**Kick-off: ceiling loudspeaker for public-address lines**

Our installers fit speech and background music in shops, schools and offices. They need a passive ceiling loudspeaker that one person can fit from a ladder. It should sell in the middle of the market. Plan for 30,000 a year. Processes and suppliers are open.

**Fitting**
- It goes into the round 243 mm hole that our installers' cutters make, in plasterboard 10 to 30 mm thick. The board bears 2.5 MPa. Soft tile gets a separate backing ring and rails.
- It is fixed from below with ordinary hand tools, with no access to the void.
- The speaker, cable fitting included, may reach at most 115 mm above the ceiling's lower face; the cable itself may turn above that.
- Seen from the room, it is at most 300 mm across and stands at most 10 mm proud.
- Mass is at most 3 kg. A separate safety tie to the building must hold five times the weight.

**Sound and line**
- Speech must stay clear for people off to the side: up to 8 kHz, no more than 6 dB lost at 45 degrees from straight down.
- It runs from 70 V and 100 V lines. At 70 V the top power setting is at least 25 W, with at least four settings, each half the one above. At 100 V they may draw double, and the top one may be barred.
- It also needs an 8 ohm setting for ordinary amplifiers. Someone will leave that on a 100 V line; this must not destroy the drivers.
- The setting is changed from below after fitting.

**Front cover**
- It comes off by hand without tools, at a pull of 10 to 30 N.

**Surroundings**
- Indoors and dry, up to 40 °C in the void.
- Housing walls round the electrical parts must be metal or UL 94 V-0 plastic.

# The design

## What the hole and the void decide

The hole's radius is 121.5 mm, and everything behind the flange must pass it. The depth limit leaves no room to stack the large parts. Weight is a small load: 3 kg is 29 N. The clamps' own grip loads the board and the housing far more, so I size for that.

| Choice | Taken | Alternative | Why it loses |
|---|---|---|---|
| Sound source | 133 mm woofer, 19 mm dome on its axis | one wide-range cone | A cone of 54 mm effective radius loses about 18 dB at 8 kHz and 45° (piston formula, 2J₁(x)/x at x = 5.6); the dome loses about 1 dB |
| Tweeter's place | on a post through the cone | beside the woofer | Centres at least 85 mm apart; at 30° the paths differ by 42 mm, half a wave near 4 kHz, where both drivers play |
| Transformer | beside the magnet | behind it | Its least thickness is 42 mm; with can and gland that reaches about 130 mm above the ceiling face |
| Fixing | screwed swing-out dogs | sprung arms | Over 20 mm of board range a spring's grip changes with the ceiling; a screw's does not have to |

## A recessed plate carries everything

The baffle is one moulding: a 267 mm flange, a skirt into the hole, and a plate 18.5 mm behind the grille's crown. This recess keeps the tweeter and the selector knob behind a shallow grille.

The woofer sits in the middle. Transformer, selector with its crossover board, and wiring cup take three of the four corners between the clamps. A drawn can closes the back. It is round on the diagonals, where the transformer needs the width, and flat at the clamps, where the folded dogs lie.

## Dogs that fold inside the hole

Four dogs ride on 4.2 × 55 mm screws, 113 mm from the axis. Folded, they clear the hole by 4.3 mm. Turning a screw drags its dog outward until it meets the tall side of a slotted tower. It then runs down the slot for up to 30 mm. Its sole covers ceilings from 4.2 to 34 mm and reaches about 11.5 mm over the board.

I allow 200 N per dog. The 93 mm² sole then presses with 200/93 = 2.2 MPa. Each tower takes 200 N × 16 mm = 3.2 N m, which two fins, six ribs and a cross rib carry into a 3 mm skirt and a 3.5 mm flange.

The tightening torque is less certain. Clamping alone would ask about 0.2 × 200 N × 4.2 mm = 0.17 N m. With the thread's drag in nylon I expect about 0.6 N m, to be settled on samples, because too much crushes the board.

A nylon keeper holds each screw in the plate, and a brass sleeve stops the dog from coming off.

## The driver

The coil is 10 mm long in a 4 mm gap, so it fills the gap over (10 − 4)/2 = 3 mm each way. It has 0.25 mm of room inside the former and 0.3 mm outside the winding. The former is polyimide, which keeps the coil's heat off the polypropylene cone better than a metal one would. The tweeter's leads pass down the hollow post and through the pole. A small rubber roll shuts the gap between cone and post.

## Line, settings and mistakes

A six-position switch gives 32, 16, 8, 4 and 2 W at 70 V, and the 8 ohm bypass. On the transformer settings no copper joins the line to the drivers. The bypass left on a 100 V line would draw 100/8 = 12.5 A, so it has a 2.5 A quick fuse. A resettable fuse guards the drivers against a lasting overload. The program does not draw the fuses or the board's other components.

The installer wires a pluggable terminal in a cup that is shut off from the sound box, so opening its cover does not break the acoustic seal.

## A grille held by magnets

The 0.4 mm steel sheet has 1.8 mm holes at 3 mm pitch, 33 per cent open before painting. Its leaning rim slips over the flange's chamfer with about 0.3 mm of play. Six magnets stand 0.6 mm proud of the flange and touch the sheet. I estimate 2.5 N each, 15 N in all, against a grille weight of about 1.2 N.

## Materials and processes at 30,000 a year

| Pieces | Material | Process | What it asks of the shape |
|---|---|---|---|
| Baffle, wiring cup, knob | ABS V-0 | injection moulding | draft, cored bosses, towers open along the pull |
| Dogs, tweeter post | PA6-GF30 | injection moulding | no undercuts, even walls |
| Back can, basket | steel DC01, 0.8 mm | drawing, then piercing | sloping walls, generous radii |
| Grille | steel DC01 | perforating, forming, thin paint | open, leaning rim |
| Wiring cover, top plate, badge | steel; badge aluminium | stamping | holes clear of edges |
| Safety tab | galvanised steel | progressive die | bridge lanced from the sheet |
| Yoke | steel C10C | cold forging, drilling | tapered pole root |
| Cone | polypropylene | thermoforming | one thin skin |
| Surround, dust seal | NBR | pressing in a mould | even wall, glue lands |
| Spider | resin-treated cloth | hot pressing | shallow waves |
| Gaskets, damping pad, scrim | foam, felt, cloth | die-cutting; scrim formed and trimmed | stock thickness |
| Board | FR4 | etching, soldering | spacing between line and driver sides |

Magnets, voice coil, tweeter, transformer, switch, terminal, gland and screws are bought.

## Order of assembly

1. Build the woofer from the basket back to the yoke, then add coil, spider, cone and surround. Screw in the post with its seal, and bond in the tweeter.
2. Glue the grille magnets into the baffle. Fit the woofer from the front, then transformer, crossover, switch nut and knob.
3. Rivet the safety tab to the can; fit cup, terminal and pad. Plug in the leads and screw the can down on its gasket.
4. Fit the cover with its gland.
5. Insert clamp screws, push on the keepers, run on the dogs, crimp the sleeves and fold the dogs.
6. Test every setting, then add the grille.

## Check against the brief

| Target | Verdict |
|---|---|
| 243 mm hole | Met: the skirt clears it by 1.3 mm (0.3 mm at the fillet under the flange), towers by 1.6 mm, folded dogs by 4.3 mm |
| Board 10–30 mm | Met: 4.2–34 mm; the separate backing ring and rails for soft tile are not drawn yet |
| 2.5 MPa on the board | To be tested: 2.2 MPa on average at 200 N, but more at one edge if the tower leans, and the torque setting is open |
| Fixed and set from below | Met: clamp screws and knob lie behind the grille |
| 115 mm above ceiling face | Met: 100 mm to the gland's top; the cable turns above that |
| 300 mm across, 10 mm proud | Met: 270 mm; 8.8 mm with the badge |
| 3 kg | Met: about 2.5 kg |
| Tie holds five times the weight | To be tested: 5 × 25 N = 125 N bends the tab's bridge to about 117 MPa if its ends are held rigid and 233 MPa if they turn, but rivets, can and its screws in ABS share the path |
| 6 dB at 45° to 8 kHz | To be tested, above all near the 3.9 kHz crossover: the woofer alone loses about 10 dB there, so the filters must make both drivers add in phase |
| Power settings, 8 ohm | Met: five, from 32 W, and the bypass |
| Bypass left on 100 V | To be tested, after setting the quick fuse's melting energy against what the coils bear |
| Cover pull 10–30 N | To be tested: estimate 15 N |
| 40 °C | To be tested: estimates are 185 °C at the coil and 75 °C at the cone's neck at a lasting 32 W |
| Metal or V-0 housing | Met for baffle, can, cup and cover; the cone, surround, dust seal, tweeter post, gaskets and dogs are not flame-rated. All but the dogs help to close the box, so the buyer must say whether they count as walls; if so, they need V-0 grades |
| Middle price | Not costed |

**Weak spots**
- The ABS towers stay loaded for years, and their creep is untested. Stress and lost grip must be worked out before release; if too much fades, the towers need stiffer ribs or another plastic.
- The 32 W setting on a 100 V line puts 64 W into the drivers. The resettable fuse may not trip in time, so that setting is barred. Nothing on the baffle says so yet; its tick needs a warning mark.
- The grille's holes are coarse when seen from close by.

design.py (build123d, millimetres) builds the pieces and their assembly, and ends with product, the parts list, where each made piece names the folder of its shop programs. Its other words: bodies: what moves as one, the first standing still; joins: how the copies of a body hold; joints: a tree, each at 0 in the pose drawn; after: joints that move first; holds_by: the pair that keeps a setting, or hand, or load; loose: taken away before the rest moves; stops: copies that meet at the end of a range; couples: gears, screws, belts and cables; cables: drawn only; order: each copy with the way it comes from, and how far; show: about six seconds of the product at work; stands: false if it is held, hung or bolted down; mounted: what a wall, door or bench holds; slings: cloth or cord fast to two bodies; carries: the load of its use; yearly: how many are made in a year; spec: the ratings, loads, sizes and flows of such a product; turn: leaves its place by turning. Part 1 of 2:

FILE: design.py
"""Passive two-way ceiling loudspeaker for 70/100 V lines, with four swing-out clamps and a magnetic grille.

The pieces are built about the speaker's axis, with z running from the crown of the grille toward the back.
"""
import math

from build123d import *


# Grille and badge
GRILLE_R, GRILLE_T = 135, 0.4
CROWN_R = 2600  # radius of the shallow dome
RIM_Z, RIM_BEND = 6.5, 3
RIM_FLARE = 30  # the rim leans out, so that the perforation can run down it to its edge
HOLE_PITCH, HOLE_D = 3, 1.8
ROW_PITCH = HOLE_PITCH * math.sqrt(3) / 2
BADGE_L, BADGE_W, BADGE_T, BADGE_CORNER = 20, 4.5, 1, 0.6
SCRIM_R, SCRIM_T = 121, 0.5
MAGNET_D, MAGNET_T, MAGNET_R, MAGNETS, MAGNET_START = 8, 2, 127, 6, 15  # their pockets lie between the clamps

# Baffle: flange, skirt for a 243 ceiling hole, and recessed plate
WALL, DRAFT = 2.5, 1
FLANGE_R, FLANGE_Z, FLANGE_T, FLANGE_LEAD = 133.5, 4.3, 3.5, 1
SKIRT_R, SKIRT_T, SKIRT_BLEND, PLATE_Z, OPENING_R = 120, 3, 1, 18.5, 59
CEILING_Z, PLATE_BACK = FLANGE_Z + FLANGE_T, PLATE_Z + WALL
WEB_T, WEB_Y, WEB_KNEE, WEB_END = 2.2, (6, 12.5, 19), 104, 80  # ribs that carry each tower's moment to the flange
BLEND = 0.6  # inside corners of the mouldings
BOSS_D, PILOT_D, PILOT_DEPTH, SCREW_HOLE = 7.5, 2.8, 13, 4.2  # for 3.5 x 13 tapping screws
GASKET_T, GASKET_GAP = 1.5, 1  # foam, squeezed by a third down to pads at the screws

# Clamps, for ceilings of 4.2 to 34 mm; 0.6 N m on a screw presses its dog down with about 200 N, 2.2 MPa under its sole.
# Plasterboard bears that; soft tile takes the backing ring and rails, which are accessories.
ROLL = 7
CLAMPS, CLAMP_R, CLAMP_HEAD_D = 4, 113, 8
TOWER_R, TOWER_BORE, TOWER_SLOT, TOWER_LIP, TOWER_DRAFT = 7.2, 4.45, 3, 5.1, 0.5
TOWER_Z, PARK_Z = 66, 59  # tall side, and the low side on which the folded dog lies
RIB_X, RIB_T, RIB_Z, RIB_FOOT, RIB_TOP = -3, 1.8, 52, 9.5, 7.5
BRACE_Y, BRACE_T, BRACE_FOOT, BRACE_TOP = 3.6, 2.6, (6.4, 11), (4.8, 6.4)  # fins that tie the slot's lips to the skirt
TRAVEL, SILL_T = 30, 2  # a sill ties the lips together at the root, and ends the dog's way
HUB_R, HUB_Z, HUB_TOP, ARM_T = 4.2, 53, 74, 4
DOG_L, FOOT_L, FOOT_W, FOOT_BACK, FOOT_Z, FOOT_TOP, NOSE_R = 20.5, 9, 5.5, -2.2, 42, 64, 2.5
BACK_L, BACK_IN, LEDGE_Y, LEDGE_Z = 8, 0.8, 0.2, 61.5
ARM_KNEE = (11.5, 69)
SOLE_W, SOLE_T, FLUTE_L, FLUTE_D = 11, 3.5, 3.5, 2.3  # behind the nose the sole widens, and the foot is fluted, on the side toward the can
SOLE_X, SOLE_L = 15, 6
CLAMP_SCREW_D, CLAMP_SCREW_L, CLAMP_PITCH, DOG_PILOT, DOG_THREAD = 4.2, 55, 1.89, 3.5, 11
FOLD, SWING, SLOT_SWING = 3, 108, 103.5  # tucked in past the tangent; out to the tall side; as it runs down the slot
KEEPER_D, KEEPER_BORE, KEEPER_T, KEEPER_Z = 8, 3.5, 0.8, PLATE_BACK + 0.2  # its lips sit in the thread, and keep the screw in the plate
STOP_D, STOP_L, LIFT = 5.2, 4, 2  # a sleeve on the screw's end, inside the hub, stops the dog this far above its parking place
STOP_Z = HUB_Z + DOG_THREAD + LIFT
SCREW_TURN, BACK_TURN = 360 * TRAVEL / CLAMP_PITCH, 360 * LIFT / CLAMP_PITCH

# Back can: a cone with four flats that clear the clamps
CAN_T, CAN_Z, CAN_R, CAN_FLAT, CAN_DRAFT = 0.8, 83, 104.5, 90.5, 5
CAN_CORNER, CAN_EDGE, CAN_ROOT = 18, 10, 3.2
CAN_RIM_R, CAN_SEAT, NOTCH_X, NOTCH_W = 119, PLATE_BACK + GASKET_GAP, 105, 24
CAN_SCREW, CAN_GASKET_W = (108.5, 27), 5
PAD_R, PAD_T = 72, 6  # clear of the resettable fuse

# Wiring cup, cover and safety tab on the back of the can
CUP_ANGLE, CUP_R, CUP_L, CUP_W, CUP_DEPTH, CUP_WALL = 45, 65, 36, 56, 40, 2  # 17 of room at the plug's ends for fingers, and before it for wires
CUP_CORNER, CUP_FLANGE, CUP_SCREW_Y, COVER_SCREW_X = 8, 5.5, 35.5, 23.5
COVER_SIZE, COVER_CORNER, COVER_T = (58, 62), 14, 1
GLAND_D, GLAND_HOLE, GLAND_THREAD, GLAND_HEX, GLAND_NUT = 20, 20.3, 7, 24, 3  # M20 x 1.5 cable gland
POLE_PITCH, SOCKET_X, SOCKET_SCREW_Y, SOCKET_EAR = 5.08, -9, 15.5, 3  # 5.08 mm pluggable terminal
SOCKET_L, SOCKET_W, SOCKET_H, SOCKET_TAG = 22, 8.6, 9, 9
TAB_ANGLE, TAB_R, TAB_L, TAB_W, TAB_T, TAB_CORNER = 180, 66, 52, 24, 1.5, 4
BRIDGE_L, BRIDGE_W, BRIDGE_H = 28, 10, 5  # the hanger wire is tied under it
RIVET_D, RIVET_HOLE, TAB_RIVETS = 3, 3.2, [(x, y) for x in (-20, 20) for y in (-6, 6)]

# Woofer, measured back from the basket's seat
WOOFER_Z = PLATE_Z - GASKET_GAP
FRAME_R, EAR_R, WOOFER_SCREW_R, BASKET_T = 66.5, 6, 70, 0.8
MOUTH_R, SHELF, SHELF_R, FLOOR, FLOOR_R, FLOOR_HOLE = 57, 21, (33, 46), 29, 29, 30
WINDOWS, WINDOW_D = 12, 17
PEGS, PEG_R, PEG_D, PEG_H, PEG_HEAD_D = 4, 24, 4, 1.8, 5.6
IRON_D, IRON_T, POLE_D, GAP_D = 72, 4, 25, 27.2
FERRITE_D, FERRITE_BORE, FERRITE_T = 80, 40, 15
YOKE_H = 2 * IRON_T + FERRITE_T
YOKE_SECTION = [(0, 0), (IRON_D / 2 - 0.5, 0), (IRON_D / 2, 0.5), (IRON_D / 2, IRON_T - 0.5), (IRON_D / 2 - 0.5, IRON_T), (POLE_D / 2 + 2, IRON_T),
                (POLE_D / 2, IRON_T + 4), (POLE_D / 2, YOKE_H - 0.3), (POLE_D / 2 - 0.3, YOKE_H), (0, YOKE_H)]
FORMER_BORE, FORMER_D, COIL_D, COIL_L = 25.5, 25.8, 26.6, 10
CONE_T, CONE_R, CONE_LIP, NECK, COLLAR = 0.35, 50, 3, 14, 2.5
SURROUND_T, ROLL_R, ROLL_START, SURROUND_R = 0.8, 4, 49.8, 64
SPIDER_T, SPIDER_R, WAVES, WAVE_L, WAVE_H = 0.5, 38, 3, 6, 1.4
NECK_R, WAVE_START = FORMER_D / 2 + 0.05, SHELF_R[0] - 0.5
WAVE_END = WAVE_START - WAVES * WAVE_L
CONE_ANGLE = math.degrees(math.atan2(NECK + BASKET_T, CONE_R - CONE_LIP - NECK_R - CONE_T))
SEAL_BORE, SEAL_T, SEAL_ROLL, SEAL_LAP = 21.7, 0.8, 3.5, 3  # a small rubber roll shuts the cone's neck to the post
SEAL_R = SEAL_BORE / 2 + SEAL_T + SEAL_ROLL
WOOFER_GASKET = (131, 119)
TAG_RIVET_R, TAG_R, TAG_Y, TAG_BOARD_T = 41, 51, 4, 1.5
STROKE = (COIL_L - IRON_T) / 2  # as far as the coil fills the gap; 32 W takes 2.7

# Tweeter on its post
TWEETER_D, TWEETER_H, TWEETER_SEAT, DOME_D = 32, 9, 1, 19
POST_THREAD, POST_CORE, POST_TAP, POST_DRILL = 4, 3.3, 10, 13  # M4 in the pole
POST_R, POST_WALL, POST_FLOOR, LEAD_R, LEAD_HOLE, LEAD_SINK = 10.5, 2, 2.5, 6.3, 3.2, 5
KEY_D, KEY_H = 3, 2.5  # a peg in the pole keeps the two lead holes in line
WASHER_T = 0.5  # wave washer, pressed flat

# Line transformer on an EI 57 core
TRANSFORMER_ANGLE, TRANSFORMER_R, TRANSFORMER_SCREW_Y, TRANSFORMER_FOOT = 225, 80, 35, 1
CORE, WINDING = (25, 59, 49), (42, 37, 30)
BEAM_X, BEAM_H = (-16, 33), 7  # ribs under its screws

# Tap selector, set with the line silent: rotary switch with an M10 x 0.75 bush and a 6 mm flatted shaft
SELECTOR_ANGLE, SELECTOR_R, POSITIONS, STEP = 315, 82, 6, 30
ROTARY_SWITCH_D = 26  # body diameter
ROTARY_SWITCH_H = 14.5  # body depth behind the panel, without terminals
ROTARY_SWITCH_BUSH_D = 10  # bush thread, major diameter
ROTARY_SWITCH_BUSH = 8  # bush length
ROTARY_SWITCH_SHAFT_D = 6  # shaft diameter
ROTARY_SWITCH_SHAFT = 20  # shaft end above the panel's back
ROTARY_SWITCH_FLAT = 4.5  # shaft thickness across its flat
ROTARY_SWITCH_FLAT_L = 10  # length of the flat
ROTARY_SWITCH_KEY_X = 10.5  # locating peg from the axis
ROTARY_SWITCH_KEY_D = 2.8  # locating peg diameter
ROTARY_SWITCH_KEY_H = 1.8  # locating peg height
ROTARY_SWITCH_NUT = 14  # nut across flats
ROTARY_SWITCH_PANEL = 2  # panel thickness that the nut is drawn for
ROTARY_SWITCH_RING = 21.5  # circle of the 12 outer terminals
ROTARY_SWITCH_INNER = 10  # circle of the poles' common terminals
ROTARY_SWITCH_PIN_W = 1.2  # terminal width
ROTARY_SWITCH_PIN_T = 0.5  # terminal thickness
ROTARY_SWITCH_PIN_L = 3.8  # terminal length
ROTARY_SWITCH_POLES = 2  # poles
SWITCH_Z, WELL_D, WELL_FLOOR, PIN_HOLE = PLATE_BACK + 6, 22, 3.2, 1.5
KNOB_D, KNOB_TOP, KNOB_H = 20, 3, 13.5
CRUSH_R, CRUSH = 0.6, 0.05  # three ribs grip the shaft; the knob pulls off to free the switch's nut
SELECTOR_TURN = STEP * (POSITIONS - 1)

# Crossover board, about the selector's axis
BOARD_T, BOARD_Z, PILLAR_D = 1.6, SWITCH_Z + ROTARY_SWITCH_H, 8
BOARD_OUTLINE = [(-34, -42), (4, -42), (21.5, -21), (21.5, 21), (4, 42), (-34, 42)]
BOARD_SCREWS = [(x, side * y) for x, y in ((-22, 36), (6, 31)) for side in (-1, 1)]
HEADER_PITCH, PLUG_H = 3.96, 16.5  # JST VH headers, no two alike
HEADERS = {"input": (4, -19.5, 0, 2, 2), "primary": (16, -10, 90, 6, 1),
           "secondary": (-10, -24, 90, 2, 1), "drivers": (-28, 22, -90, 4, 1)}  # first pin, angle, pins, pitches between them

BASE = (Align.CENTER, Align.CENTER, Align.MIN)
CUT = Mode.SUBTRACT


def slope(degrees):
    return math.tan(math.radians(degrees))


def polar(r, degrees):
    return r * math.cos(math.radians(degrees)), r * math.sin(math.radians(degrees))


def sag(r):
    """How far the grille's face lies behind its crown."""
    return CROWN_R - math.sqrt(CROWN_R**2 - r**2)


def station(angle, r, z=0):
    """A place on the housing, with x pointing away from the axis."""
    return Rot(0, 0, angle) * Pos(r, 0, z)


def turned(*points):
    """A solid of revolution from its (r, z) corners."""
    return Solid.revolve(Plane.XZ * Face(Wire.make_polygon(points)), 360, Axis.Z)


def ring(outside, bore, start, end):
    return turned((bore / 2, start), (outside / 2, start), (outside / 2, end), (bore / 2, end))


def peg(d, root, tip, draft=DRAFT):
    """A boss or core pin that narrows from its root to its tip."""
    return turned((0, root), (d / 2, root), (d / 2 - abs(tip - root) * slope(draft), tip), (0, tip))


def skin(path, thickness):
    """A wall of revolution of even thickness, on the left of a path in (r, z)."""
    return Solid.revolve(Plane.XZ * Face(path.offset_2d(thickness, side=Side.LEFT)), 360, Axis.Z)


CLAMP_PLACES = [station(360 / CLAMPS * k, CLAMP_R) for k in range(CLAMPS)]
MAGNET_PLACES = [station(MAGNET_START + 360 / MAGNETS * k, MAGNET_R, sag(MAGNET_R + MAGNET_D / 2) + GRILLE_T) for k in range(MAGNETS)]
CAN_SCREWS = [station(360 / CLAMPS * k, CAN_SCREW[0]) * Pos(0, side * CAN_SCREW[1]) for k in range(CLAMPS) for side in (-1, 1)]
WOOFER_SCREWS = [station(90 * k, WOOFER_SCREW_R) for k in range(4)]
PEG_PLACES = [station(45 + 360 / PEGS * k, PEG_R) for k in range(PEGS)]
TRANSFORMER = station(TRANSFORMER_ANGLE, TRANSFORMER_R)
TRANSFORMER_SCREWS = [TRANSFORMER * Pos(0, side * TRANSFORMER_SCREW_Y) for side in (-1, 1)]
SELECTOR, CUP, TAB = station(SELECTOR_ANGLE, SELECTOR_R), station(CUP_ANGLE, CUP_R), station(TAB_ANGLE, TAB_R) * Rot(0, 0, 90)
CUP_SCREWS = [(0, -CUP_SCREW_Y), (0, CUP_SCREW_Y)]
COVER_SCREWS = [(-COVER_SCREW_X, 0), (COVER_SCREW_X, 0)]
SOCKET_SCREWS = [(SOCKET_X, -SOCKET_SCREW_Y), (SOCKET_X, SOCKET_SCREW_Y)]
CONTACTS = [polar(ROTARY_SWITCH_RING / 2, STEP * k - SELECTOR_TURN / 2) for k in range(2 * POSITIONS)]
WIPERS = [polar(ROTARY_SWITCH_INNER / 2, angle - STEP / 2) for angle in (0, 180)]
HEADER_PINS = {name: [tuple(Vector(x, y) + Vector(polar(HEADER_PITCH * step * k, angle)))[:2] for k in range(pins)]
               for name, (x, y, angle, pins, step) in HEADERS.items()}


def grille_section(inset):
    """All that lies behind the grille's face, or inset from it."""
    edge = GRILLE_R - inset / math.cos(math.radians(RIM_FLARE))
    with BuildSketch(Plane.XZ) as section:
        with BuildLine():
            crown = CenterArc((0, CROWN_R + inset), CROWN_R, -90, math.degrees(math.asin(edge / CROWN_R)))
            Polyline(crown @ 1, (edge, RIM_Z), (0, RIM_Z), (0, inset))
        make_face()
        Polygon((edge, RIM_Z), (edge - RIM_Z * slope(RIM_FLARE), 0), (edge, 0), align=None, mode=CUT)
        fillet(section.vertices().sort_by(Axis.X)[-2], RIM_BEND - inset)
    return section.sketch


def hole_edge(x, y):
    """A hole's edge, lying in the crown."""
    centre = Vector(x, y, sag(math.hypot(x, y)))
    return Wire.make_circle(HOLE_D / 2, Plane(centre, z_dir=Vector(0, 0, CROWN_R) - centre))


def make_grille():
    """A sixth of the sheet is perforated row by row, and repeated round the axis."""
    sheet, faces = revolve(grille_section(0) - grille_section(GRILLE_T), Axis.Z, 60), []
    count = math.ceil(GRILLE_R / HOLE_PITCH + 0.5)
    for j in range(count):
        y = j * ROW_PITCH
        row = [x for i in range(count) if math.hypot(x := HOLE_PITCH * (i + j / 2), y) < GRILLE_R + HOLE_D]
        whole = [x for x in row[1:] if j and math.hypot(x, y) < GRILLE_R - RIM_BEND - 2 * HOLE_D]
        with BuildPart() as strip:  # holes in the rim and in the sixth's sides are cut
            add(sheet)
            with Locations((0, y)):
                Box(3 * GRILLE_R, ROW_PITCH, 3 * RIM_Z, mode=Mode.INTERSECT)
            with Locations([(x, y) for x in row if x not in whole]):
                Cylinder(HOLE_D / 2, 3 * RIM_Z, mode=CUT)
        kept = strip.faces() - strip.faces().filter_by(Plane.XZ) - strip.faces().filter_by(Plane.XZ.rotated((0, 0, 60)))
        if whole:  # the others are drawn into the crown's two faces, and given their walls
            front, back = kept.filter_by(GeomType.SPHERE).sort_by(SortBy.AREA)[-2:].sort_by(Axis.Z)
            holes = [hole_edge(x, y) for x in whole]
            kept = kept - [front, back] + [front.make_holes(holes), back.make_holes([Pos(0, 0, GRILLE_T) * hole for hole in holes])]
            kept += [Face.extrude(hole.edge(), (0, 0, GRILLE_T)) for hole in holes]
        faces += kept
    sixth = Shell(faces)
    return Solid(Shell([face for k in range(6) for face in sixth.rotate(Axis.Z, 60 * k).faces()]))


def make_badge():
    with BuildPart() as badge:
        with BuildSketch():
            RectangleRounded(BADGE_L, BADGE_W, BADGE_CORNER)
        extrude(amount=BADGE_T)
    return badge.part


def make_scrim():
    with BuildPart() as scrim:
        revolve(grille_section(GRILLE_T) - Pos(0, 0, SCRIM_T) * grille_section(GRILLE_T), Axis.Z)
        Cylinder(SCRIM_R, 2 * RIM_Z, mode=Mode.INTERSECT)
    return scrim.part


def clamp_tower():
    """A slotted guide, open away from the can; its tall side stops the dog both swung out and folded."""
    with BuildPart() as tower:
        with BuildSketch(Plane.XY.offset(PLATE_BACK)):
            Circle(TOWER_R)
            with Locations((TOWER_LIP, 0)):
                Rectangle(TOWER_R, 2 * TOWER_R, align=(Align.MIN, Align.CENTER), mode=CUT)
            Circle(TOWER_BORE, mode=CUT)
            Rectangle(TOWER_R, 2 * TOWER_SLOT, align=(Align.MIN, Align.CENTER), mode=CUT)
        extrude(amount=TOWER_Z - PLATE_BACK, taper=TOWER_DRAFT)
        add(ring(4 * TOWER_R, 0, PLATE_Z, PLATE_BACK))  # a patch of the plate, to blend into
        fillet(tower.faces().filter_by(Plane.XY).sort_by(Axis.Z)[1].inner_wires()[0].edges(), 0.4)
        split(bisect_by=Plane.XY.offset(PLATE_BACK))
        for side, rib_z in ((-1, TOWER_Z - 0.5), (1, RIB_Z)):  # on the low side the rib backs the parking stop
            for z, reach, t in ((PLATE_BACK, RIB_FOOT, RIB_T + 0.4), (rib_z, RIB_TOP, RIB_T - 0.4)):
                with BuildSketch(Plane.XY.offset(z)), Locations((RIB_X, side * (reach + TOWER_BORE + 0.5) / 2)):
                    Rectangle(t, reach - TOWER_BORE - 0.5)
            loft()
            for z, (x, y), lean in ((PLATE_BACK - SKIRT_BLEND, BRACE_FOOT, 0), (PARK_Z - 0.5, BRACE_TOP, 0.4)):
                with BuildSketch(Plane.XY.offset(z)):
                    corners = [(3.4, BRACE_Y + lean), (x, BRACE_Y + lean), (x, y), (x - BRACE_T + lean, y), (1.2, 5.2)]
                    Polygon(*[(u, side * v) for u, v in corners][::side], align=None)
            loft()
        with BuildSketch(Plane.XY.offset(PLATE_BACK - SKIRT_BLEND)), Locations((TOWER_BORE + 0.1, 0)):
            Rectangle(SILL_T, 2 * BRACE_Y + BRACE_T, align=(Align.MIN, Align.CENTER))
        extrude(amount=PARK_Z - TRAVEL - PLATE_BACK + SKIRT_BLEND, taper=DRAFT)
        with BuildSketch(Plane.XZ.rotated((0, 0, -FOLD))):  # the low side ends in the parking stop
            Polygon((-ARM_T / 2, PARK_Z), (2 * TOWER_R, PARK_Z), (2 * TOWER_R, TOWER_Z), (-ARM_T / 2 - 0.1, TOWER_Z), align=None)
        extrude(amount=2 * TOWER_R, mode=CUT)
    return tower.part


def clamp_webs():
    """Ribs in front of the plate, from the skirt inward under a tower; a cross rib closes the well of its screw."""
    with BuildPart() as webs:
        with BuildSketch(Plane.XY.offset(PLATE_Z)):
            with Locations([(WEB_END, side * y) for y in WEB_Y for side in (-1, 1)]):
                Rectangle(SKIRT_R - WEB_END, WEB_T, align=(Align.MIN, Align.CENTER))
            with Locations((CLAMP_R - WEB_Y[0], 0)):
                Rectangle(WEB_T, 2 * WEB_Y[-1])
        extrude(amount=PLATE_Z - FLANGE_Z, dir=(0, 0, -1), taper=TOWER_DRAFT)
        with BuildSketch(Plane.XZ):
            Polygon((WEB_END - 2, PLATE_Z), (WEB_END - 2, FLANGE_Z), (WEB_KNEE, FLANGE_Z), align=None)
        extrude(amount=WEB_Y[-1] + WEB_T, both=True, mode=CUT)
        Cylinder(SKIRT_R - 1, PLATE_Z, align=BASE, mode=Mode.INTERSECT)
    return webs.part

def make_baffle():
    lean = (PLATE_BACK - CEILING_Z) * slope(DRAFT)
    front_tip, pad_top = PLATE_BACK - PILOT_DEPTH - 1.8, PLATE_BACK + GASKET_GAP
    with BuildPart() as baffle:
        with BuildSketch(Plane.XZ) as section:
            Polygon((OPENING_R, PLATE_Z), (SKIRT_R - SKIRT_T, PLATE_Z), (SKIRT_R - SKIRT_T + lean, FLANGE_Z), (FLANGE_R, FLANGE_Z),
                    (FLANGE_R, CEILING_Z), (SKIRT_R + lean, CEILING_Z), (SKIRT_R, PLATE_BACK), (OPENING_R, PLATE_BACK), align=None)
            inner, mouth, outer, root = section.vertices().filter_by_position(Axis.X, SKIRT_R - SKIRT_T, SKIRT_R + lean).sort_by(Axis.X)
            fillet([mouth, root], SKIRT_BLEND)
            chamfer(outer, 0.8)  # leads into the ceiling hole
            fillet(inner, BLEND)
            chamfer(section.vertices().group_by(Axis.X)[-1].sort_by(Axis.Y)[0], FLANGE_LEAD)  # centres the grille's rim
        revolve(axis=Axis.Z)
        with Locations(CLAMP_PLACES):
            add(clamp_tower())
            Cylinder(CLAMP_SCREW_D / 2 + 0.2, 2 * PLATE_BACK, mode=CUT)
            add(peg(CLAMP_HEAD_D + 1, 0, PLATE_Z, TOWER_DRAFT), mode=CUT)
        with Locations(MAGNET_PLACES):
            Cylinder(MAGNET_D / 2 + 0.1, MAGNET_T, align=BASE, mode=CUT)
        with Locations(CAN_SCREWS):
            add(peg(BOSS_D, PLATE_BACK, pad_top))
        with Locations(CAN_SCREWS + TRANSFORMER_SCREWS):  # blind bosses, so that the box stays shut
            add(peg(BOSS_D, PLATE_Z, front_tip))
            add(peg(PILOT_D + 0.1, pad_top, PLATE_BACK - PILOT_DEPTH, 0.5), mode=CUT)
        with Locations(WOOFER_SCREWS):
            add(peg(BOSS_D, PLATE_Z, WOOFER_Z))
            add(peg(BOSS_D, PLATE_BACK, WOOFER_Z + PILOT_DEPTH + 1.8))
            add(peg(PILOT_D + 0.1, WOOFER_Z, WOOFER_Z + PILOT_DEPTH, 0.5), mode=CUT)
        with Locations(SELECTOR):
            add(peg(WELL_D + 2 * WALL, PLATE_BACK, SWITCH_Z))
            add(peg(WELL_D, PLATE_Z, SWITCH_Z - WELL_FLOOR), mode=CUT)
            with Locations(BOARD_SCREWS):  # pillars, cored from the front
                add(peg(PILLAR_D, PLATE_BACK, BOARD_Z))
                add(peg(PILOT_D + 0.1, BOARD_Z, BOARD_Z - PILOT_DEPTH, 0.5), mode=CUT)
                add(peg(4, PLATE_Z, BOARD_Z - PILOT_DEPTH - 2), mode=CUT)
        arcs = baffle.edges().filter_by(GeomType.CIRCLE).filter_by_position(Axis.Z, PLATE_Z - 0.01, PLATE_BACK + 0.01)
        fillet([arc for arc in arcs if round(2 * arc.radius, 2) in (BOSS_D, PILLAR_D, WELL_D + 2 * WALL)], BLEND)
        with PolarLocations(0, CLAMPS):
            add(clamp_webs())
        with BuildSketch(Plane.XY.offset(PLATE_Z)), Locations(TRANSFORMER_SCREWS):
            for start, end in ((BEAM_X[0], -BOSS_D / 3), (BOSS_D / 3, BEAM_X[1])):
                with Locations(((start + end) / 2, 0)):
                    Rectangle(end - start, 0.7 * WALL)
        extrude(amount=BEAM_H, dir=(0, 0, -1), taper=DRAFT)
        with Locations(SELECTOR):
            Cylinder(ROTARY_SWITCH_BUSH_D / 2 + 0.1, 2 * SWITCH_Z, mode=CUT)
            with Locations((ROTARY_SWITCH_KEY_X, 0)):  # blind, so that the box stays shut
                add(peg(ROTARY_SWITCH_KEY_D + 0.3, SWITCH_Z, SWITCH_Z - ROTARY_SWITCH_KEY_H - 0.3), mode=CUT)
            with PolarLocations(KNOB_D / 2 + 5, POSITIONS, -SELECTOR_TURN / 2, STEP * POSITIONS), Locations((0, 0, PLATE_Z)):
                Box(3, 1, 0.8, mode=CUT)  # a tick at each tap
    return baffle.part


def foot_relief():
    """The room over the wide part of the sole, with the flute that keeps the foot's walls even."""
    with BuildPart() as relief:
        with BuildSketch(Plane.XY.offset(FOOT_Z + SOLE_T - PARK_Z)), Locations((SOLE_X, FOOT_BACK + 0.2)):
            Rectangle(SOLE_L + 2, SOLE_W, align=(Align.CENTER, Align.MAX))
            RectangleRounded(FLUTE_L, 2 * FLUTE_D, 1)
        extrude(amount=HUB_TOP - FOOT_Z, taper=-TOWER_DRAFT)
        fillet(relief.edges().group_by(Axis.Z)[0], BLEND)
    return relief.part


def make_dog():
    """Built from the plane on which the arm parks, with the arm along x."""
    top, sole, crown, ledge = (z - PARK_Z for z in (HUB_TOP, FOOT_Z, FOOT_TOP, LEDGE_Z))
    with BuildPart() as dog:
        with BuildSketch():
            Rectangle(DOG_L - NOSE_R, ARM_T, align=(Align.MIN, Align.CENTER))
        extrude(amount=top, taper=DRAFT)
        with BuildSketch(Plane.XZ):  # the arm's back slopes down to the foot
            Polygon((0, top), (ARM_KNEE[0], ARM_KNEE[1] - PARK_Z), (DOG_L - NOSE_R - 0.5, crown), (DOG_L, crown), (DOG_L, top + 1), (0, top + 1), align=None)
        extrude(amount=ARM_T, both=True, mode=CUT)
        add(peg(2 * HUB_R, 0, top, TOWER_DRAFT))
        add(peg(2 * HUB_R, 0, HUB_Z - PARK_Z, TOWER_DRAFT))
        with BuildSketch() as foot:
            with Locations((DOG_L, FOOT_BACK)):
                Rectangle(FOOT_L, FOOT_W, align=(Align.MAX, Align.MIN))
            fillet(foot.vertices().group_by(Axis.X)[-1], NOSE_R)
        extrude(amount=crown, taper=TOWER_DRAFT)
        extrude(foot.sketch, amount=-sole, dir=(0, 0, -1), taper=TOWER_DRAFT)
        with BuildSketch(Plane.XY.offset(sole + SOLE_T + 1)), Locations((SOLE_X, FOOT_BACK + NOSE_R)):
            RectangleRounded(SOLE_L, SOLE_W, 1.5, align=(Align.CENTER, Align.MAX))
        extrude(amount=SOLE_T + 1, dir=(0, 0, -1), taper=TOWER_DRAFT)
        add(foot_relief(), mode=CUT)
        with BuildSketch(Plane.YZ.offset(SOLE_X)):  # the nose's back curves in to a ledge, and steps up to the arm
            with BuildLine():
                back = TangentArc((FOOT_BACK, ledge - BACK_L), (FOOT_BACK + BACK_IN, ledge), tangent=(0, 1))
                Polyline(back @ 1, (LEDGE_Y, ledge), (LEDGE_Y + 0.2, top), (FOOT_BACK - 1, top), back @ 0)
            make_face()
        extrude(amount=FOOT_L, mode=CUT)
        add(peg(DOG_PILOT + 0.1, HUB_Z - PARK_Z, top, 0.5), mode=CUT)
        add(peg(STOP_D + 0.5, top, HUB_Z - PARK_Z + DOG_THREAD, 0.5), mode=CUT)
    return dog.part


def can_outline(grow):
    """The can's plan, grown from its size at the back."""
    with BuildSketch(mode=Mode.PRIVATE) as plan:
        Circle(CAN_R + grow)
        Rectangle(2 * (CAN_FLAT + grow), 2 * (CAN_FLAT + grow), mode=Mode.INTERSECT)
        fillet(plan.vertices().filter_by(lambda v: min(abs(v.X), abs(v.Y)) > 1), CAN_CORNER + grow)
    return plan.sketch


def can_form(inset):
    """The drawn shape with an untrimmed flange, solid, to its outer face or inset from it."""
    root = CAN_SEAT + CAN_T - inset
    with BuildPart() as form:
        with BuildSketch(Plane.XY.offset(root)):
            add(can_outline((CAN_Z - root) * slope(CAN_DRAFT) - inset))
        extrude(amount=CAN_Z - inset - root, taper=CAN_DRAFT)
        fillet(form.edges().group_by(Axis.Z)[-1], CAN_EDGE - inset)
        add(peg(2 * CAN_RIM_R + 40, root, 0, 0))
        fillet(form.faces().filter_by(Plane.XY).sort_by(Axis.Z)[1].inner_wires()[0].edges(), CAN_ROOT + inset)
    return form.part


def can_holes():
    """Place and diameter of each round hole in the can."""
    return ([(place * Pos(0, 0, CAN_SEAT), SCREW_HOLE) for place in CAN_SCREWS]
            + [(CUP * Pos(x, y, CAN_Z), SCREW_HOLE) for x, y in CUP_SCREWS + COVER_SCREWS]
            + [(TAB * Pos(x, y, CAN_Z), RIVET_HOLE) for x, y in TAB_RIVETS])


def make_can():
    with BuildPart() as can:
        add(can_form(0))
        add(can_form(CAN_T), mode=CUT)
        with BuildSketch():  # trimmed round, notched at the towers, and open over the wiring cup
            Circle(CAN_RIM_R)
            with PolarLocations(NOTCH_X, CLAMPS):
                RectangleRounded(NOTCH_W, NOTCH_W, 2, align=(Align.MIN, Align.CENTER), mode=CUT)
            with Locations(CUP):
                RectangleRounded(CUP_L, CUP_W, CUP_CORNER, mode=CUT)
        extrude(amount=CAN_Z + 1, mode=Mode.INTERSECT)
        for place, d in can_holes():
            with Locations(place):
                Cylinder(d / 2, 4, mode=CUT)
    return can.part


def make_can_gasket():
    outside = CAN_RIM_R - 0.5 - CAN_R
    with BuildPart() as gasket:
        with BuildSketch():
            add(can_outline(outside))
            add(can_outline(outside - CAN_GASKET_W), mode=CUT)
        extrude(amount=GASKET_T)
    return gasket.part


def make_damping_pad():
    with BuildPart() as pad:
        with BuildSketch():
            Circle(PAD_R)
            with Locations(CUP):
                RectangleRounded(2 * (COVER_SCREW_X + CUP_FLANGE + 2), 2 * (CUP_SCREW_Y + CUP_FLANGE + 2), 16, mode=CUT)
        extrude(amount=PAD_T)
    return pad.part


def make_wiring_cup():
    """Its mouth lies at z = 0, against the inside of the can."""
    floor = -CUP_DEPTH - CUP_WALL
    with BuildPart() as cup:
        with BuildSketch(Plane.XY.offset(-CUP_WALL)):
            RectangleRounded(CUP_L + 2 * CUP_FLANGE, CUP_W + 2 * CUP_FLANGE, CUP_CORNER + CUP_FLANGE)
            SlotCenterToCenter(2 * COVER_SCREW_X, 2 * CUP_FLANGE)
            SlotCenterToCenter(2 * CUP_SCREW_Y, 2 * CUP_FLANGE, rotation=90)
        extrude(amount=CUP_WALL)
        for grow, depth, mode in ((CUP_WALL, -floor, Mode.ADD), (0, CUP_DEPTH, CUT)):
            with BuildSketch(Plane.XY.rotated((180, 0, 0))):
                RectangleRounded(CUP_L + 2 * grow, CUP_W + 2 * grow, CUP_CORNER + grow)
            extrude(amount=depth, taper=DRAFT, mode=mode)
            fillet(cup.edges().filter_by_position(Axis.Z, -depth - 0.01, -depth + 0.01), BLEND + grow)
        fillet(cup.faces().filter_by(Plane.XY).sort_by(Axis.Z)[-2].inner_wires()[0].edges(), BLEND)
        with Locations(CUP_SCREWS + COVER_SCREWS):
            add(peg(BOSS_D + 1, -CUP_WALL, -PILOT_DEPTH - 1.5))
            add(peg(PILOT_D + 0.1, 0, -PILOT_DEPTH, 0.5), mode=CUT)
        with Locations(SOCKET_SCREWS):
            add(peg(6, floor, -CUP_DEPTH - 12.5))
            add(peg(2.4, -CUP_DEPTH, -CUP_DEPTH - 11, 0.5), mode=CUT)
        with Locations((SOCKET_X, 0, floor)):
            Box(5.4, 4 * POLE_PITCH + 0.4, 2 * CUP_WALL, mode=CUT)
    return cup.part


def make_wiring_cover():
    with BuildPart() as cover:
        with BuildSketch():
            RectangleRounded(*COVER_SIZE, COVER_CORNER)
            Circle(GLAND_HOLE / 2, mode=CUT)
            with Locations(COVER_SCREWS):
                Circle(SCREW_HOLE / 2, mode=CUT)
        extrude(amount=COVER_T)
    return cover.part


def make_safety_tab():
    foot, top, mitre = BRIDGE_L / 2, BRIDGE_L / 2 - BRIDGE_H, TAB_T / 2 * slope(22.5)
    half = [(top - mitre, BRIDGE_H), (foot - mitre, 0), (foot + mitre, 0), (foot + mitre, TAB_T), (top + mitre, BRIDGE_H + TAB_T)]
    with BuildPart() as tab:
        with BuildSketch():
            RectangleRounded(TAB_L, TAB_W, TAB_CORNER)
            Rectangle(BRIDGE_L, BRIDGE_W, mode=CUT)
            with Locations(TAB_RIVETS):
                Circle(RIVET_HOLE / 2, mode=CUT)
        extrude(amount=TAB_T)
        with BuildSketch(Plane.XZ):
            Polygon(*half, *[(-x, z) for x, z in half[::-1]], align=None)
        extrude(amount=BRIDGE_W / 2, both=True)
    return tab.part


def basket_form():
    """The drawn bowl with an untrimmed flange."""
    with BuildLine(mode=Mode.PRIVATE) as back:
        FilletPolyline((WOOFER_SCREW_R + 20, 0), (MOUTH_R, 0), (SHELF_R[1], SHELF), (SHELF_R[0], SHELF), (FLOOR_R, FLOOR), (0, FLOOR), radius=2.5)
    return skin(back.wire(), BASKET_T)


def basket_holes():
    """Place and diameter of each hole in the basket; the windows stand square to its sloping wall."""
    wall = Rot(0, math.degrees(math.atan2(SHELF, MOUTH_R - SHELF_R[1])), 0)
    windows = [(station(360 / WINDOWS * k, (MOUTH_R + SHELF_R[1]) / 2, SHELF / 2) * wall, WINDOW_D) for k in range(WINDOWS)]
    return ([(place, SCREW_HOLE) for place in WOOFER_SCREWS] + [(place * Pos(0, 0, FLOOR), PEG_D + 0.1) for place in PEG_PLACES]
            + [(Pos(0, 0, FLOOR), FLOOR_HOLE), (Pos(TAG_RIVET_R, 0, SHELF), RIVET_HOLE)] + windows)


def make_basket():
    with BuildPart() as basket:
        add(basket_form())
        with BuildSketch():
            Circle(FRAME_R)
            with Locations(WOOFER_SCREWS):
                SlotCenterPoint((-EAR_R, 0), (0, 0), 2 * EAR_R)
        extrude(amount=FLOOR + 1, both=True, mode=Mode.INTERSECT)
        for place, d in basket_holes():
            with Locations(place):
                Cylinder(d / 2, 5, mode=CUT)
    return basket.part


def make_woofer_gasket():
    with BuildPart() as gasket:
        with BuildSketch():
            Circle(WOOFER_GASKET[0] / 2)
            Circle(WOOFER_GASKET[1] / 2, mode=CUT)
        extrude(amount=GASKET_T)
    return gasket.part


def make_top_plate(staked=True):
    """Half-sheared pegs stand on the face at z = IRON_T, and are staked over the basket's floor."""
    with BuildPart() as plate:
        Cylinder(IRON_D / 2, IRON_T, align=BASE)
        Cylinder(GAP_D / 2, IRON_T, align=BASE, mode=CUT)
        with Locations(PEG_PLACES):
            Cylinder(PEG_D / 2, PEG_H, align=BASE, mode=CUT)
            with Locations((0, 0, IRON_T)):
                Cylinder(PEG_D / 2, BASKET_T if staked else PEG_H, align=BASE)
            if staked:
                with Locations((0, 0, IRON_T + BASKET_T)):
                    Cylinder(PEG_HEAD_D / 2, (PEG_H - BASKET_T) * (PEG_D / PEG_HEAD_D) ** 2, align=BASE)
    return plate.part


def make_yoke():
    with BuildPart() as yoke:
        add(turned(*YOKE_SECTION))
        with Locations((0, 0, YOKE_H)):
            Hole(POST_THREAD / 2, POST_TAP)
            Hole(POST_CORE / 2, POST_DRILL)
            with Locations((-LEAD_R, 0)):
                Hole(LEAD_HOLE / 2, KEY_H + 1)
        with Locations(Pos(LEAD_R, 0) * Rot(180, 0, 0)):  # way out for the tweeter's leads, eased where they turn
            CounterSinkHole(LEAD_HOLE / 2, LEAD_SINK / 2, counter_sink_angle=90)
    return yoke.part


def make_cone():
    lip = CONE_T - BASKET_T
    with BuildLine() as back:
        Polyline((CONE_R, lip), (CONE_R - CONE_LIP, lip), (NECK_R + CONE_T, NECK + CONE_T), (NECK_R + CONE_T, NECK + COLLAR))
    with BuildPart() as cone:
        add(skin(back.wire(), CONE_T))
    return cone.part


def make_surround():
    land = -BASKET_T
    with BuildPart() as surround:
        with BuildSketch(Plane.XZ):
            with Locations((ROLL_START + ROLL_R, land)):
                Circle(ROLL_R + SURROUND_T)
                Rectangle(4 * ROLL_R, 2 * ROLL_R, align=(Align.CENTER, Align.MIN), mode=CUT)
            with Locations((CONE_R - CONE_LIP, land)):
                Rectangle(SURROUND_R - CONE_R + CONE_LIP, SURROUND_T, align=(Align.MIN, Align.MAX))
            with Locations((ROLL_START + ROLL_R, land)):
                Circle(ROLL_R, mode=CUT)
        revolve(axis=Axis.Z)
    return surround.part


def spider_waves(z):
    with BuildLine(mode=Mode.PRIVATE) as waves:
        for k in range(WAVES):
            r = WAVE_START - k * WAVE_L
            Spline((r, z), (r - WAVE_L / 2, z + WAVE_H), (r - WAVE_L, z), tangents=((-1, 0), (-1, 0)))
    return waves.line


def make_spider():
    """Lies on the basket's shelf at z = 0; waves and collar rise forward."""
    with BuildPart() as spider:
        with BuildSketch(Plane.XZ):
            with BuildLine():
                add([spider_waves(0), spider_waves(SPIDER_T)])
                Polyline((WAVE_START, 0), (SPIDER_R, 0), (SPIDER_R, SPIDER_T), (WAVE_START, SPIDER_T))
                Polyline((WAVE_END, 0), (NECK_R, 0), (NECK_R, COLLAR), (NECK_R + SPIDER_T, COLLAR), (NECK_R + SPIDER_T, SPIDER_T), (WAVE_END, SPIDER_T))
            make_face()
        revolve(axis=Axis.Z)
    return spider.part


def on_cone(r):
    """The point of the cone's front face at this radius."""
    return r, (CONE_R - CONE_LIP - r) * slope(CONE_ANGLE) + CONE_T - BASKET_T - CONE_T / math.cos(math.radians(CONE_ANGLE))


def make_dust_seal():
    """A lap on the cone, a roll, and a collar round the post."""
    r, z = on_cone(SEAL_R + SEAL_ROLL)
    with BuildLine(mode=Mode.PRIVATE) as back:
        Line(on_cone(r + SEAL_T + SEAL_LAP), (r, z))
        ThreePointArc((r, z), (SEAL_R, z - SEAL_ROLL), (SEAL_R - SEAL_ROLL, z))
        Line((SEAL_R - SEAL_ROLL, z), (SEAL_R - SEAL_ROLL, z + COLLAR))
    with BuildPart() as seal:
        add(skin(back.wire(), SEAL_T))
    return seal.part


def make_tweeter_post():
    """Stands on the pole at z = 0, and points forward."""
    seat = FLOOR - TWEETER_SEAT
    top, lean, cup = seat + TWEETER_H, seat * slope(DRAFT), TWEETER_D / 2 + 0.15
    with BuildPart() as post:
        add(turned((0, 0), (POST_R, 0), (POST_R + lean, seat - POST_WALL), (cup + POST_WALL - 0.2, seat - POST_WALL), (cup + POST_WALL, top), (cup + 0.1, top),
                   (cup, seat), (POST_R + lean - POST_WALL, seat), (POST_R - POST_WALL, POST_FLOOR), (0, POST_FLOOR)))
        circles = post.edges().filter_by(GeomType.CIRCLE)
        for z in (POST_FLOOR, seat - POST_WALL):
            fillet(circles.filter_by_position(Axis.Z, z - 0.01, z + 0.01).sort_by(SortBy.RADIUS)[0], BLEND)
        Cylinder(POST_THREAD / 2 + 0.1, 2 * POST_FLOOR, mode=CUT)
        with Locations((LEAD_R, 0)):
            Cylinder(LEAD_HOLE / 2, 2 * POST_FLOOR, mode=CUT)
        with Locations((-LEAD_R, 0)):
            add(peg(KEY_D, 0, -KEY_H))
    return post.part

def make_knob():
    """Its face lies at z = 0, with the pointer along x."""
    seat, rib = Plane.XY.rotated((0, 0, SELECTOR_TURN / 2)).offset(KNOB_TOP), ROTARY_SWITCH_SHAFT_D / 2 + CRUSH_R - CRUSH
    with BuildPart() as knob:
        with BuildSketch(Plane.XY.offset(KNOB_H)):
            Circle(KNOB_D / 2)
            Polygon((KNOB_D / 2 - 1, -1.5), (KNOB_D / 2 + 2, -0.4), (KNOB_D / 2 + 2, 0.4), (KNOB_D / 2 - 1, 1.5), align=None)
        extrude(amount=KNOB_H, dir=(0, 0, -1), taper=DRAFT)
        add(peg(KNOB_D - 3, KNOB_H, KNOB_TOP), mode=CUT)
        add(peg(ROTARY_SWITCH_SHAFT_D + 4, KNOB_TOP, KNOB_TOP + ROTARY_SWITCH_FLAT_L))
        fillet(knob.faces().filter_by(Plane.XY).sort_by(Axis.Z)[1].edges(), BLEND)
        with BuildSketch(seat):  # the shaft's flat takes the torque
            Circle(ROTARY_SWITCH_SHAFT_D / 2 + 0.05)
            with Locations((0, -ROTARY_SWITCH_FLAT - 0.05)):
                Rectangle(2 * ROTARY_SWITCH_SHAFT_D, ROTARY_SWITCH_SHAFT_D, mode=CUT)
        extrude(amount=ROTARY_SWITCH_FLAT_L, taper=-0.5, mode=CUT)
        with BuildSketch(seat), Locations(polar(rib, 30), polar(rib, 150), (0, ROTARY_SWITCH_SHAFT_D - ROTARY_SWITCH_FLAT - rib)):
            Circle(CRUSH_R)
        extrude(amount=ROTARY_SWITCH_FLAT_L)
        Box(12, 1.4, 3, mode=CUT)  # screwdriver slot
    return knob.part


def make_crossover_board():
    with BuildPart() as board:
        with BuildSketch():
            Polygon(*BOARD_OUTLINE, align=None)
            with Locations(BOARD_SCREWS):
                Circle(SCREW_HOLE / 2, mode=CUT)
            with Locations(CONTACTS + WIPERS):
                Circle(PIN_HOLE / 2, mode=CUT)
        extrude(amount=BOARD_T)
    return board.part


# Bought parts


def make_screw(d, length, head_d, head_h, point):
    """A pan head screw with a cross recess."""
    with BuildPart() as screw:
        add(turned((0, -length), (d / 2 - point / 2, -length), (d / 2, point - length), (d / 2, 0), (head_d / 2, 0),
                   (head_d / 2, 0.5 * head_h), (0.32 * head_d, head_h), (0, head_h)))
        with PolarLocations(0, 2, angular_range=180), Locations((0, 0, head_h)):
            Box(0.55 * head_d, 0.25 * d, head_h, mode=CUT)
    return screw.part


def make_keeper():
    """Slits part its bore into four springy lips."""
    with BuildPart() as keeper:
        add(ring(KEEPER_D, KEEPER_BORE, 0, KEEPER_T))
        with PolarLocations(0, 2, angular_range=180):
            Box(KEEPER_D - 2, 0.5, KEEPER_T, align=BASE, mode=CUT)
    return keeper.part


def make_rivet(grip):
    with BuildPart() as rivet:
        add(ring(RIVET_D, 0, -grip, 0))
        for z, way in ((0, 1), (-grip, -1)):
            add(turned((0, z), (2.6, z), (2, z + way * 1.1), (0.9, z + way * 1.7), (0, z + way * 1.8)))
    return rivet.part


def make_voice_coil():
    middle = FLOOR + IRON_T / 2
    with BuildPart() as coil:
        add(ring(FORMER_D, FORMER_BORE, NECK, middle + COIL_L / 2))
        add(ring(COIL_D, FORMER_D, middle - COIL_L / 2, middle + COIL_L / 2))
    return coil.part


def make_woofer_tags():
    """Two solder tags on a strip of fibre board."""
    with BuildPart() as tags:
        with Locations((TAG_RIVET_R - 6, 0)):
            Box(14, 2 * TAG_Y + 6, TAG_BOARD_T, align=(Align.MIN, Align.CENTER, Align.MIN))
        with Locations((TAG_RIVET_R, 0)):
            Cylinder(RIVET_HOLE / 2, 2 * TAG_BOARD_T, mode=CUT)
        with Locations([(TAG_R - 1, side * TAG_Y, TAG_BOARD_T) for side in (-1, 1)]):
            Box(9, 2.8, 0.5, align=BASE)
    return tags.part


def make_tweeter():
    with BuildPart() as tweeter:
        with BuildSketch(Plane.XZ):
            with BuildLine():
                Polyline((0, TWEETER_H + 3), (0, 0), (TWEETER_D / 2, 0), (TWEETER_D / 2, TWEETER_H), (DOME_D / 2 + 3, TWEETER_H), (DOME_D / 2, TWEETER_H - 1.5))
                RadiusArc((DOME_D / 2, TWEETER_H - 1.5), (0, TWEETER_H + 3), -12.3)
            make_face()
        revolve(axis=Axis.Z)
        with Locations((0, -5, -2), (0, 5, -2)):  # solder tags
            Box(2.8, 0.5, 4)
    return tweeter.part


def make_transformer():
    with BuildPart() as transformer:
        Box(*CORE, align=BASE)
        Box(CORE[0], 2 * TRANSFORMER_SCREW_Y + 10, TRANSFORMER_FOOT, align=BASE)
        with BuildSketch(Plane.XY.offset((CORE[2] - WINDING[2]) / 2)):
            RectangleRounded(*WINDING[:2], 4)
        extrude(amount=WINDING[2])
        with Locations((0, -TRANSFORMER_SCREW_Y), (0, TRANSFORMER_SCREW_Y)):
            Cylinder(SCREW_HOLE / 2, 2 * TRANSFORMER_FOOT, mode=CUT)
    return transformer.part


def make_rotary_switch_body():
    with BuildPart() as body:
        with Locations((0, 0, -ROTARY_SWITCH_H * 0.3)):
            Cylinder(ROTARY_SWITCH_D / 2 - 0.8, ROTARY_SWITCH_H * 0.6)
        with Locations((0, 0, -ROTARY_SWITCH_H * 0.8)):
            Cylinder(ROTARY_SWITCH_D / 2, ROTARY_SWITCH_H * 0.4)  # contact wafer
        with PolarLocations(ROTARY_SWITCH_D / 2, 2, start_angle=90):  # clips that hold the wafer
            with Locations((-1, 0, -ROTARY_SWITCH_H * 0.45)):
                Box(2, 5, ROTARY_SWITCH_H * 0.5)
        with Locations((0, 0, ROTARY_SWITCH_BUSH / 2)):
            Cylinder(ROTARY_SWITCH_BUSH_D / 2, ROTARY_SWITCH_BUSH)
        chamfer(body.edges().group_by(Axis.Z)[-1], 0.5)
        with Locations((ROTARY_SWITCH_KEY_X, 0, ROTARY_SWITCH_KEY_H / 2)):
            Cylinder(ROTARY_SWITCH_KEY_D / 2, ROTARY_SWITCH_KEY_H)
        with Locations((0, 0, ROTARY_SWITCH_BUSH / 2)):
            Cylinder(ROTARY_SWITCH_SHAFT_D / 2 + 0.05, 2 * ROTARY_SWITCH_BUSH, mode=Mode.SUBTRACT)
    return body.part


def make_rotary_switch_shaft():
    with BuildPart() as shaft:
        with Locations((0, 0, (ROTARY_SWITCH_SHAFT - ROTARY_SWITCH_BUSH / 2) / 2)):
            Cylinder(ROTARY_SWITCH_SHAFT_D / 2, ROTARY_SWITCH_SHAFT + ROTARY_SWITCH_BUSH / 2)
        chamfer(shaft.edges().group_by(Axis.Z)[-1], 0.5)
        with Locations((0, ROTARY_SWITCH_FLAT, ROTARY_SWITCH_SHAFT - ROTARY_SWITCH_FLAT_L / 2)):  # flat for the knob
            Box(2 * ROTARY_SWITCH_SHAFT_D, ROTARY_SWITCH_SHAFT_D, ROTARY_SWITCH_FLAT_L, mode=Mode.SUBTRACT)
    return shaft.part


def make_rotary_switch_nut():
    with BuildPart() as nut:
        with BuildSketch(Plane.XY.offset(ROTARY_SWITCH_PANEL)):
            Circle(ROTARY_SWITCH_NUT / 2 + 1)
            Circle(ROTARY_SWITCH_BUSH_D / 2, mode=Mode.SUBTRACT)
        extrude(amount=0.5)  # washer
        with BuildSketch(Plane.XY.offset(ROTARY_SWITCH_PANEL + 0.5)):
            RegularPolygon(ROTARY_SWITCH_NUT / 2, 6, major_radius=False)
            Circle(ROTARY_SWITCH_BUSH_D / 2, mode=Mode.SUBTRACT)
        extrude(amount=2)
    return nut.part


def make_rotary_switch_terminals():
    with BuildPart() as terminals:
        with Locations((0, 0, -ROTARY_SWITCH_H - ROTARY_SWITCH_PIN_L / 2)):
            with PolarLocations(ROTARY_SWITCH_RING / 2, 12, start_angle=15):
                Box(ROTARY_SWITCH_PIN_T, ROTARY_SWITCH_PIN_W, ROTARY_SWITCH_PIN_L)
            with PolarLocations(ROTARY_SWITCH_INNER / 2, ROTARY_SWITCH_POLES, start_angle=15):
                Box(ROTARY_SWITCH_PIN_T, ROTARY_SWITCH_PIN_W, ROTARY_SWITCH_PIN_L)
    return terminals.part


def make_nut(d, across, height):
    with BuildPart() as nut:
        with BuildSketch():
            RegularPolygon(across / 2, 6, major_radius=False)
            Circle(d / 2, mode=CUT)
        extrude(amount=height)
    return nut.part


def make_gland():
    """Its seal has a hole for the line and one for the cable to the next speaker."""
    with BuildPart() as gland:
        add(turned((7.5, -GLAND_THREAD), (GLAND_D / 2, -GLAND_THREAD), (GLAND_D / 2, 9), (11.5, 9), (11.5, 19), (9, 24), (0, 24), (0, 12), (7.5, 12)))
        add(make_nut(GLAND_D - 2, GLAND_HEX, 5.8))
        with Locations((0, 0, 9)):
            add(make_nut(GLAND_D - 2, GLAND_HEX, 9))
        with Locations((0, -4), (0, 4)):
            Cylinder(3.25, 24, align=BASE, mode=CUT)
    return gland.part


def make_input_socket():
    with BuildPart() as socket:
        Box(SOCKET_W, SOCKET_L, SOCKET_H, align=BASE)
        Box(SOCKET_W, 2 * SOCKET_SCREW_Y + 8, SOCKET_EAR, align=BASE)
        with Locations((0, 0, 2)):
            Box(SOCKET_W - 2, 4 * POLE_PITCH + 0.2, SOCKET_H, align=BASE, mode=CUT)
        with Locations((0, 0, -2)):
            Box(5, 4 * POLE_PITCH, 4)
        with GridLocations(1, POLE_PITCH, 1, 4), Locations((0, 0, -SOCKET_TAG)):  # solder tags
            Box(0.8, 2.8, SOCKET_TAG, align=BASE)
        with Locations((0, -SOCKET_SCREW_Y), (0, SOCKET_SCREW_Y)):
            Cylinder(1.6, 2 * SOCKET_EAR, mode=CUT)
    return socket.part


def make_input_plug():
    with BuildPart() as plug:
        with Locations((0, 0, 2)):
            Box(SOCKET_W - 2, 4 * POLE_PITCH, SOCKET_H - 2, align=BASE)
        with Locations((2.5, 0, SOCKET_H)):
            Box(14, 4 * POLE_PITCH, 10, align=BASE)
        with GridLocations(1, POLE_PITCH, 1, 4):  # wire entries and screw wells
            with Locations((0, 0, SOCKET_H + 10)):
                Box(3.4, 3.2, 14, mode=CUT)
            with Locations((9.5, 0, SOCKET_H + 5)):
                Cylinder(1.8, 6, rotation=(0, 90, 0), mode=CUT)
    return plug.part


FACE = Pos(0, 0, GRILLE_R) * Rot(-90, 0, 0)
HOUSING = FACE * Rot(0, 0, ROLL)
WOOFER = HOUSING * Pos(0, 0, WOOFER_Z)
SWITCH = HOUSING * SELECTOR * Pos(0, 0, SWITCH_Z)
BOARD = HOUSING * SELECTOR * Pos(0, 0, BOARD_Z)
BACK = HOUSING * CUP * Pos(0, 0, CAN_Z)
CUP_FLOOR = BACK * Pos(0, 0, -CAN_T - CUP_DEPTH)
SOCKET = CUP_FLOOR * Pos(SOCKET_X, 0)
FORWARD = Rot(180, 0, 0)

if __name__ == "__main__":
    dog, magnet, keeper, sleeve = make_dog(), ring(MAGNET_D, 0, 0, MAGNET_T), make_keeper(), ring(STOP_D, CLAMP_SCREW_D, 0, STOP_L)
    screw, socket_screw = make_screw(3.5, 13, 6.6, 2.9, 2.8), make_screw(2.9, 13, 5.5, 2.4, 2.3)
    clamp_screw, rivet = make_screw(CLAMP_SCREW_D, CLAMP_SCREW_L, CLAMP_HEAD_D, 3.5, 3.4), make_rivet(CAN_T + TAB_T)
    assembly = Compound(children=[
        HOUSING * make_baffle(),  # Baffle-1
        FACE * make_grille(),  # Grille-1
        FACE * Pos(0, 0, -BADGE_T) * make_badge(),  # Badge-1
        FACE * make_scrim(),  # Scrim-1
        *[HOUSING * place * magnet for place in MAGNET_PLACES],  # Grille magnet
        *[HOUSING * place * Pos(0, 0, PARK_Z) * Rot(0, 0, -90 - FOLD) * dog for place in CLAMP_PLACES],  # Dog
        *[HOUSING * place * Pos(0, 0, PLATE_Z) * FORWARD * clamp_screw for place in CLAMP_PLACES],  # Clamp screw
        *[HOUSING * place * Pos(0, 0, KEEPER_Z) * keeper for place in CLAMP_PLACES],  # Screw keeper
        *[HOUSING * place * Pos(0, 0, STOP_Z) * sleeve for place in CLAMP_PLACES],  # Stop sleeve
        HOUSING * make_can(),  # Back can-1
        HOUSING * Pos(0, 0, CAN_SEAT - GASKET_T) * make_can_gasket(),  # Can gasket-1
        *[HOUSING * place * Pos(0, 0, CAN_SEAT + CAN_T) * screw for place in CAN_SCREWS],  # Can screw
        HOUSING * Pos(0, 0, CAN_Z - CAN_T - PAD_T) * make_damping_pad(),  # Damping pad-1
        BACK * Pos(0, 0, -CAN_T) * make_wiring_cup(),  # Wiring cup-1
        *[BACK * Pos(x, y) * screw for x, y in CUP_SCREWS],  # Cup screw
        SOCKET * make_input_socket(),  # Input socket-1
        SOCKET * make_input_plug(),  # Input plug-1
        *[CUP_FLOOR * Pos(x, y, SOCKET_EAR) * socket_screw for x, y in SOCKET_SCREWS],  # Socket screw
        BACK * make_wiring_cover(),  # Wiring cover-1
        *[BACK * Pos(x, y, COVER_T) * screw for x, y in COVER_SCREWS],  # Cover screw
        BACK * Pos(0, 0, COVER_T) * make_gland(),  # Cable gland-1
        BACK * FORWARD * make_nut(GLAND_D, GLAND_HEX, GLAND_NUT),  # Gland nut-1
        HOUSING * TAB * Pos(0, 0, CAN_Z) * make_safety_tab(),  # Safety tab-1
        *[HOUSING * TAB * Pos(x, y, CAN_Z + TAB_T) * rivet for x, y in TAB_RIVETS],  # Tab rivet
        WOOFER * make_basket(),  # Basket-1
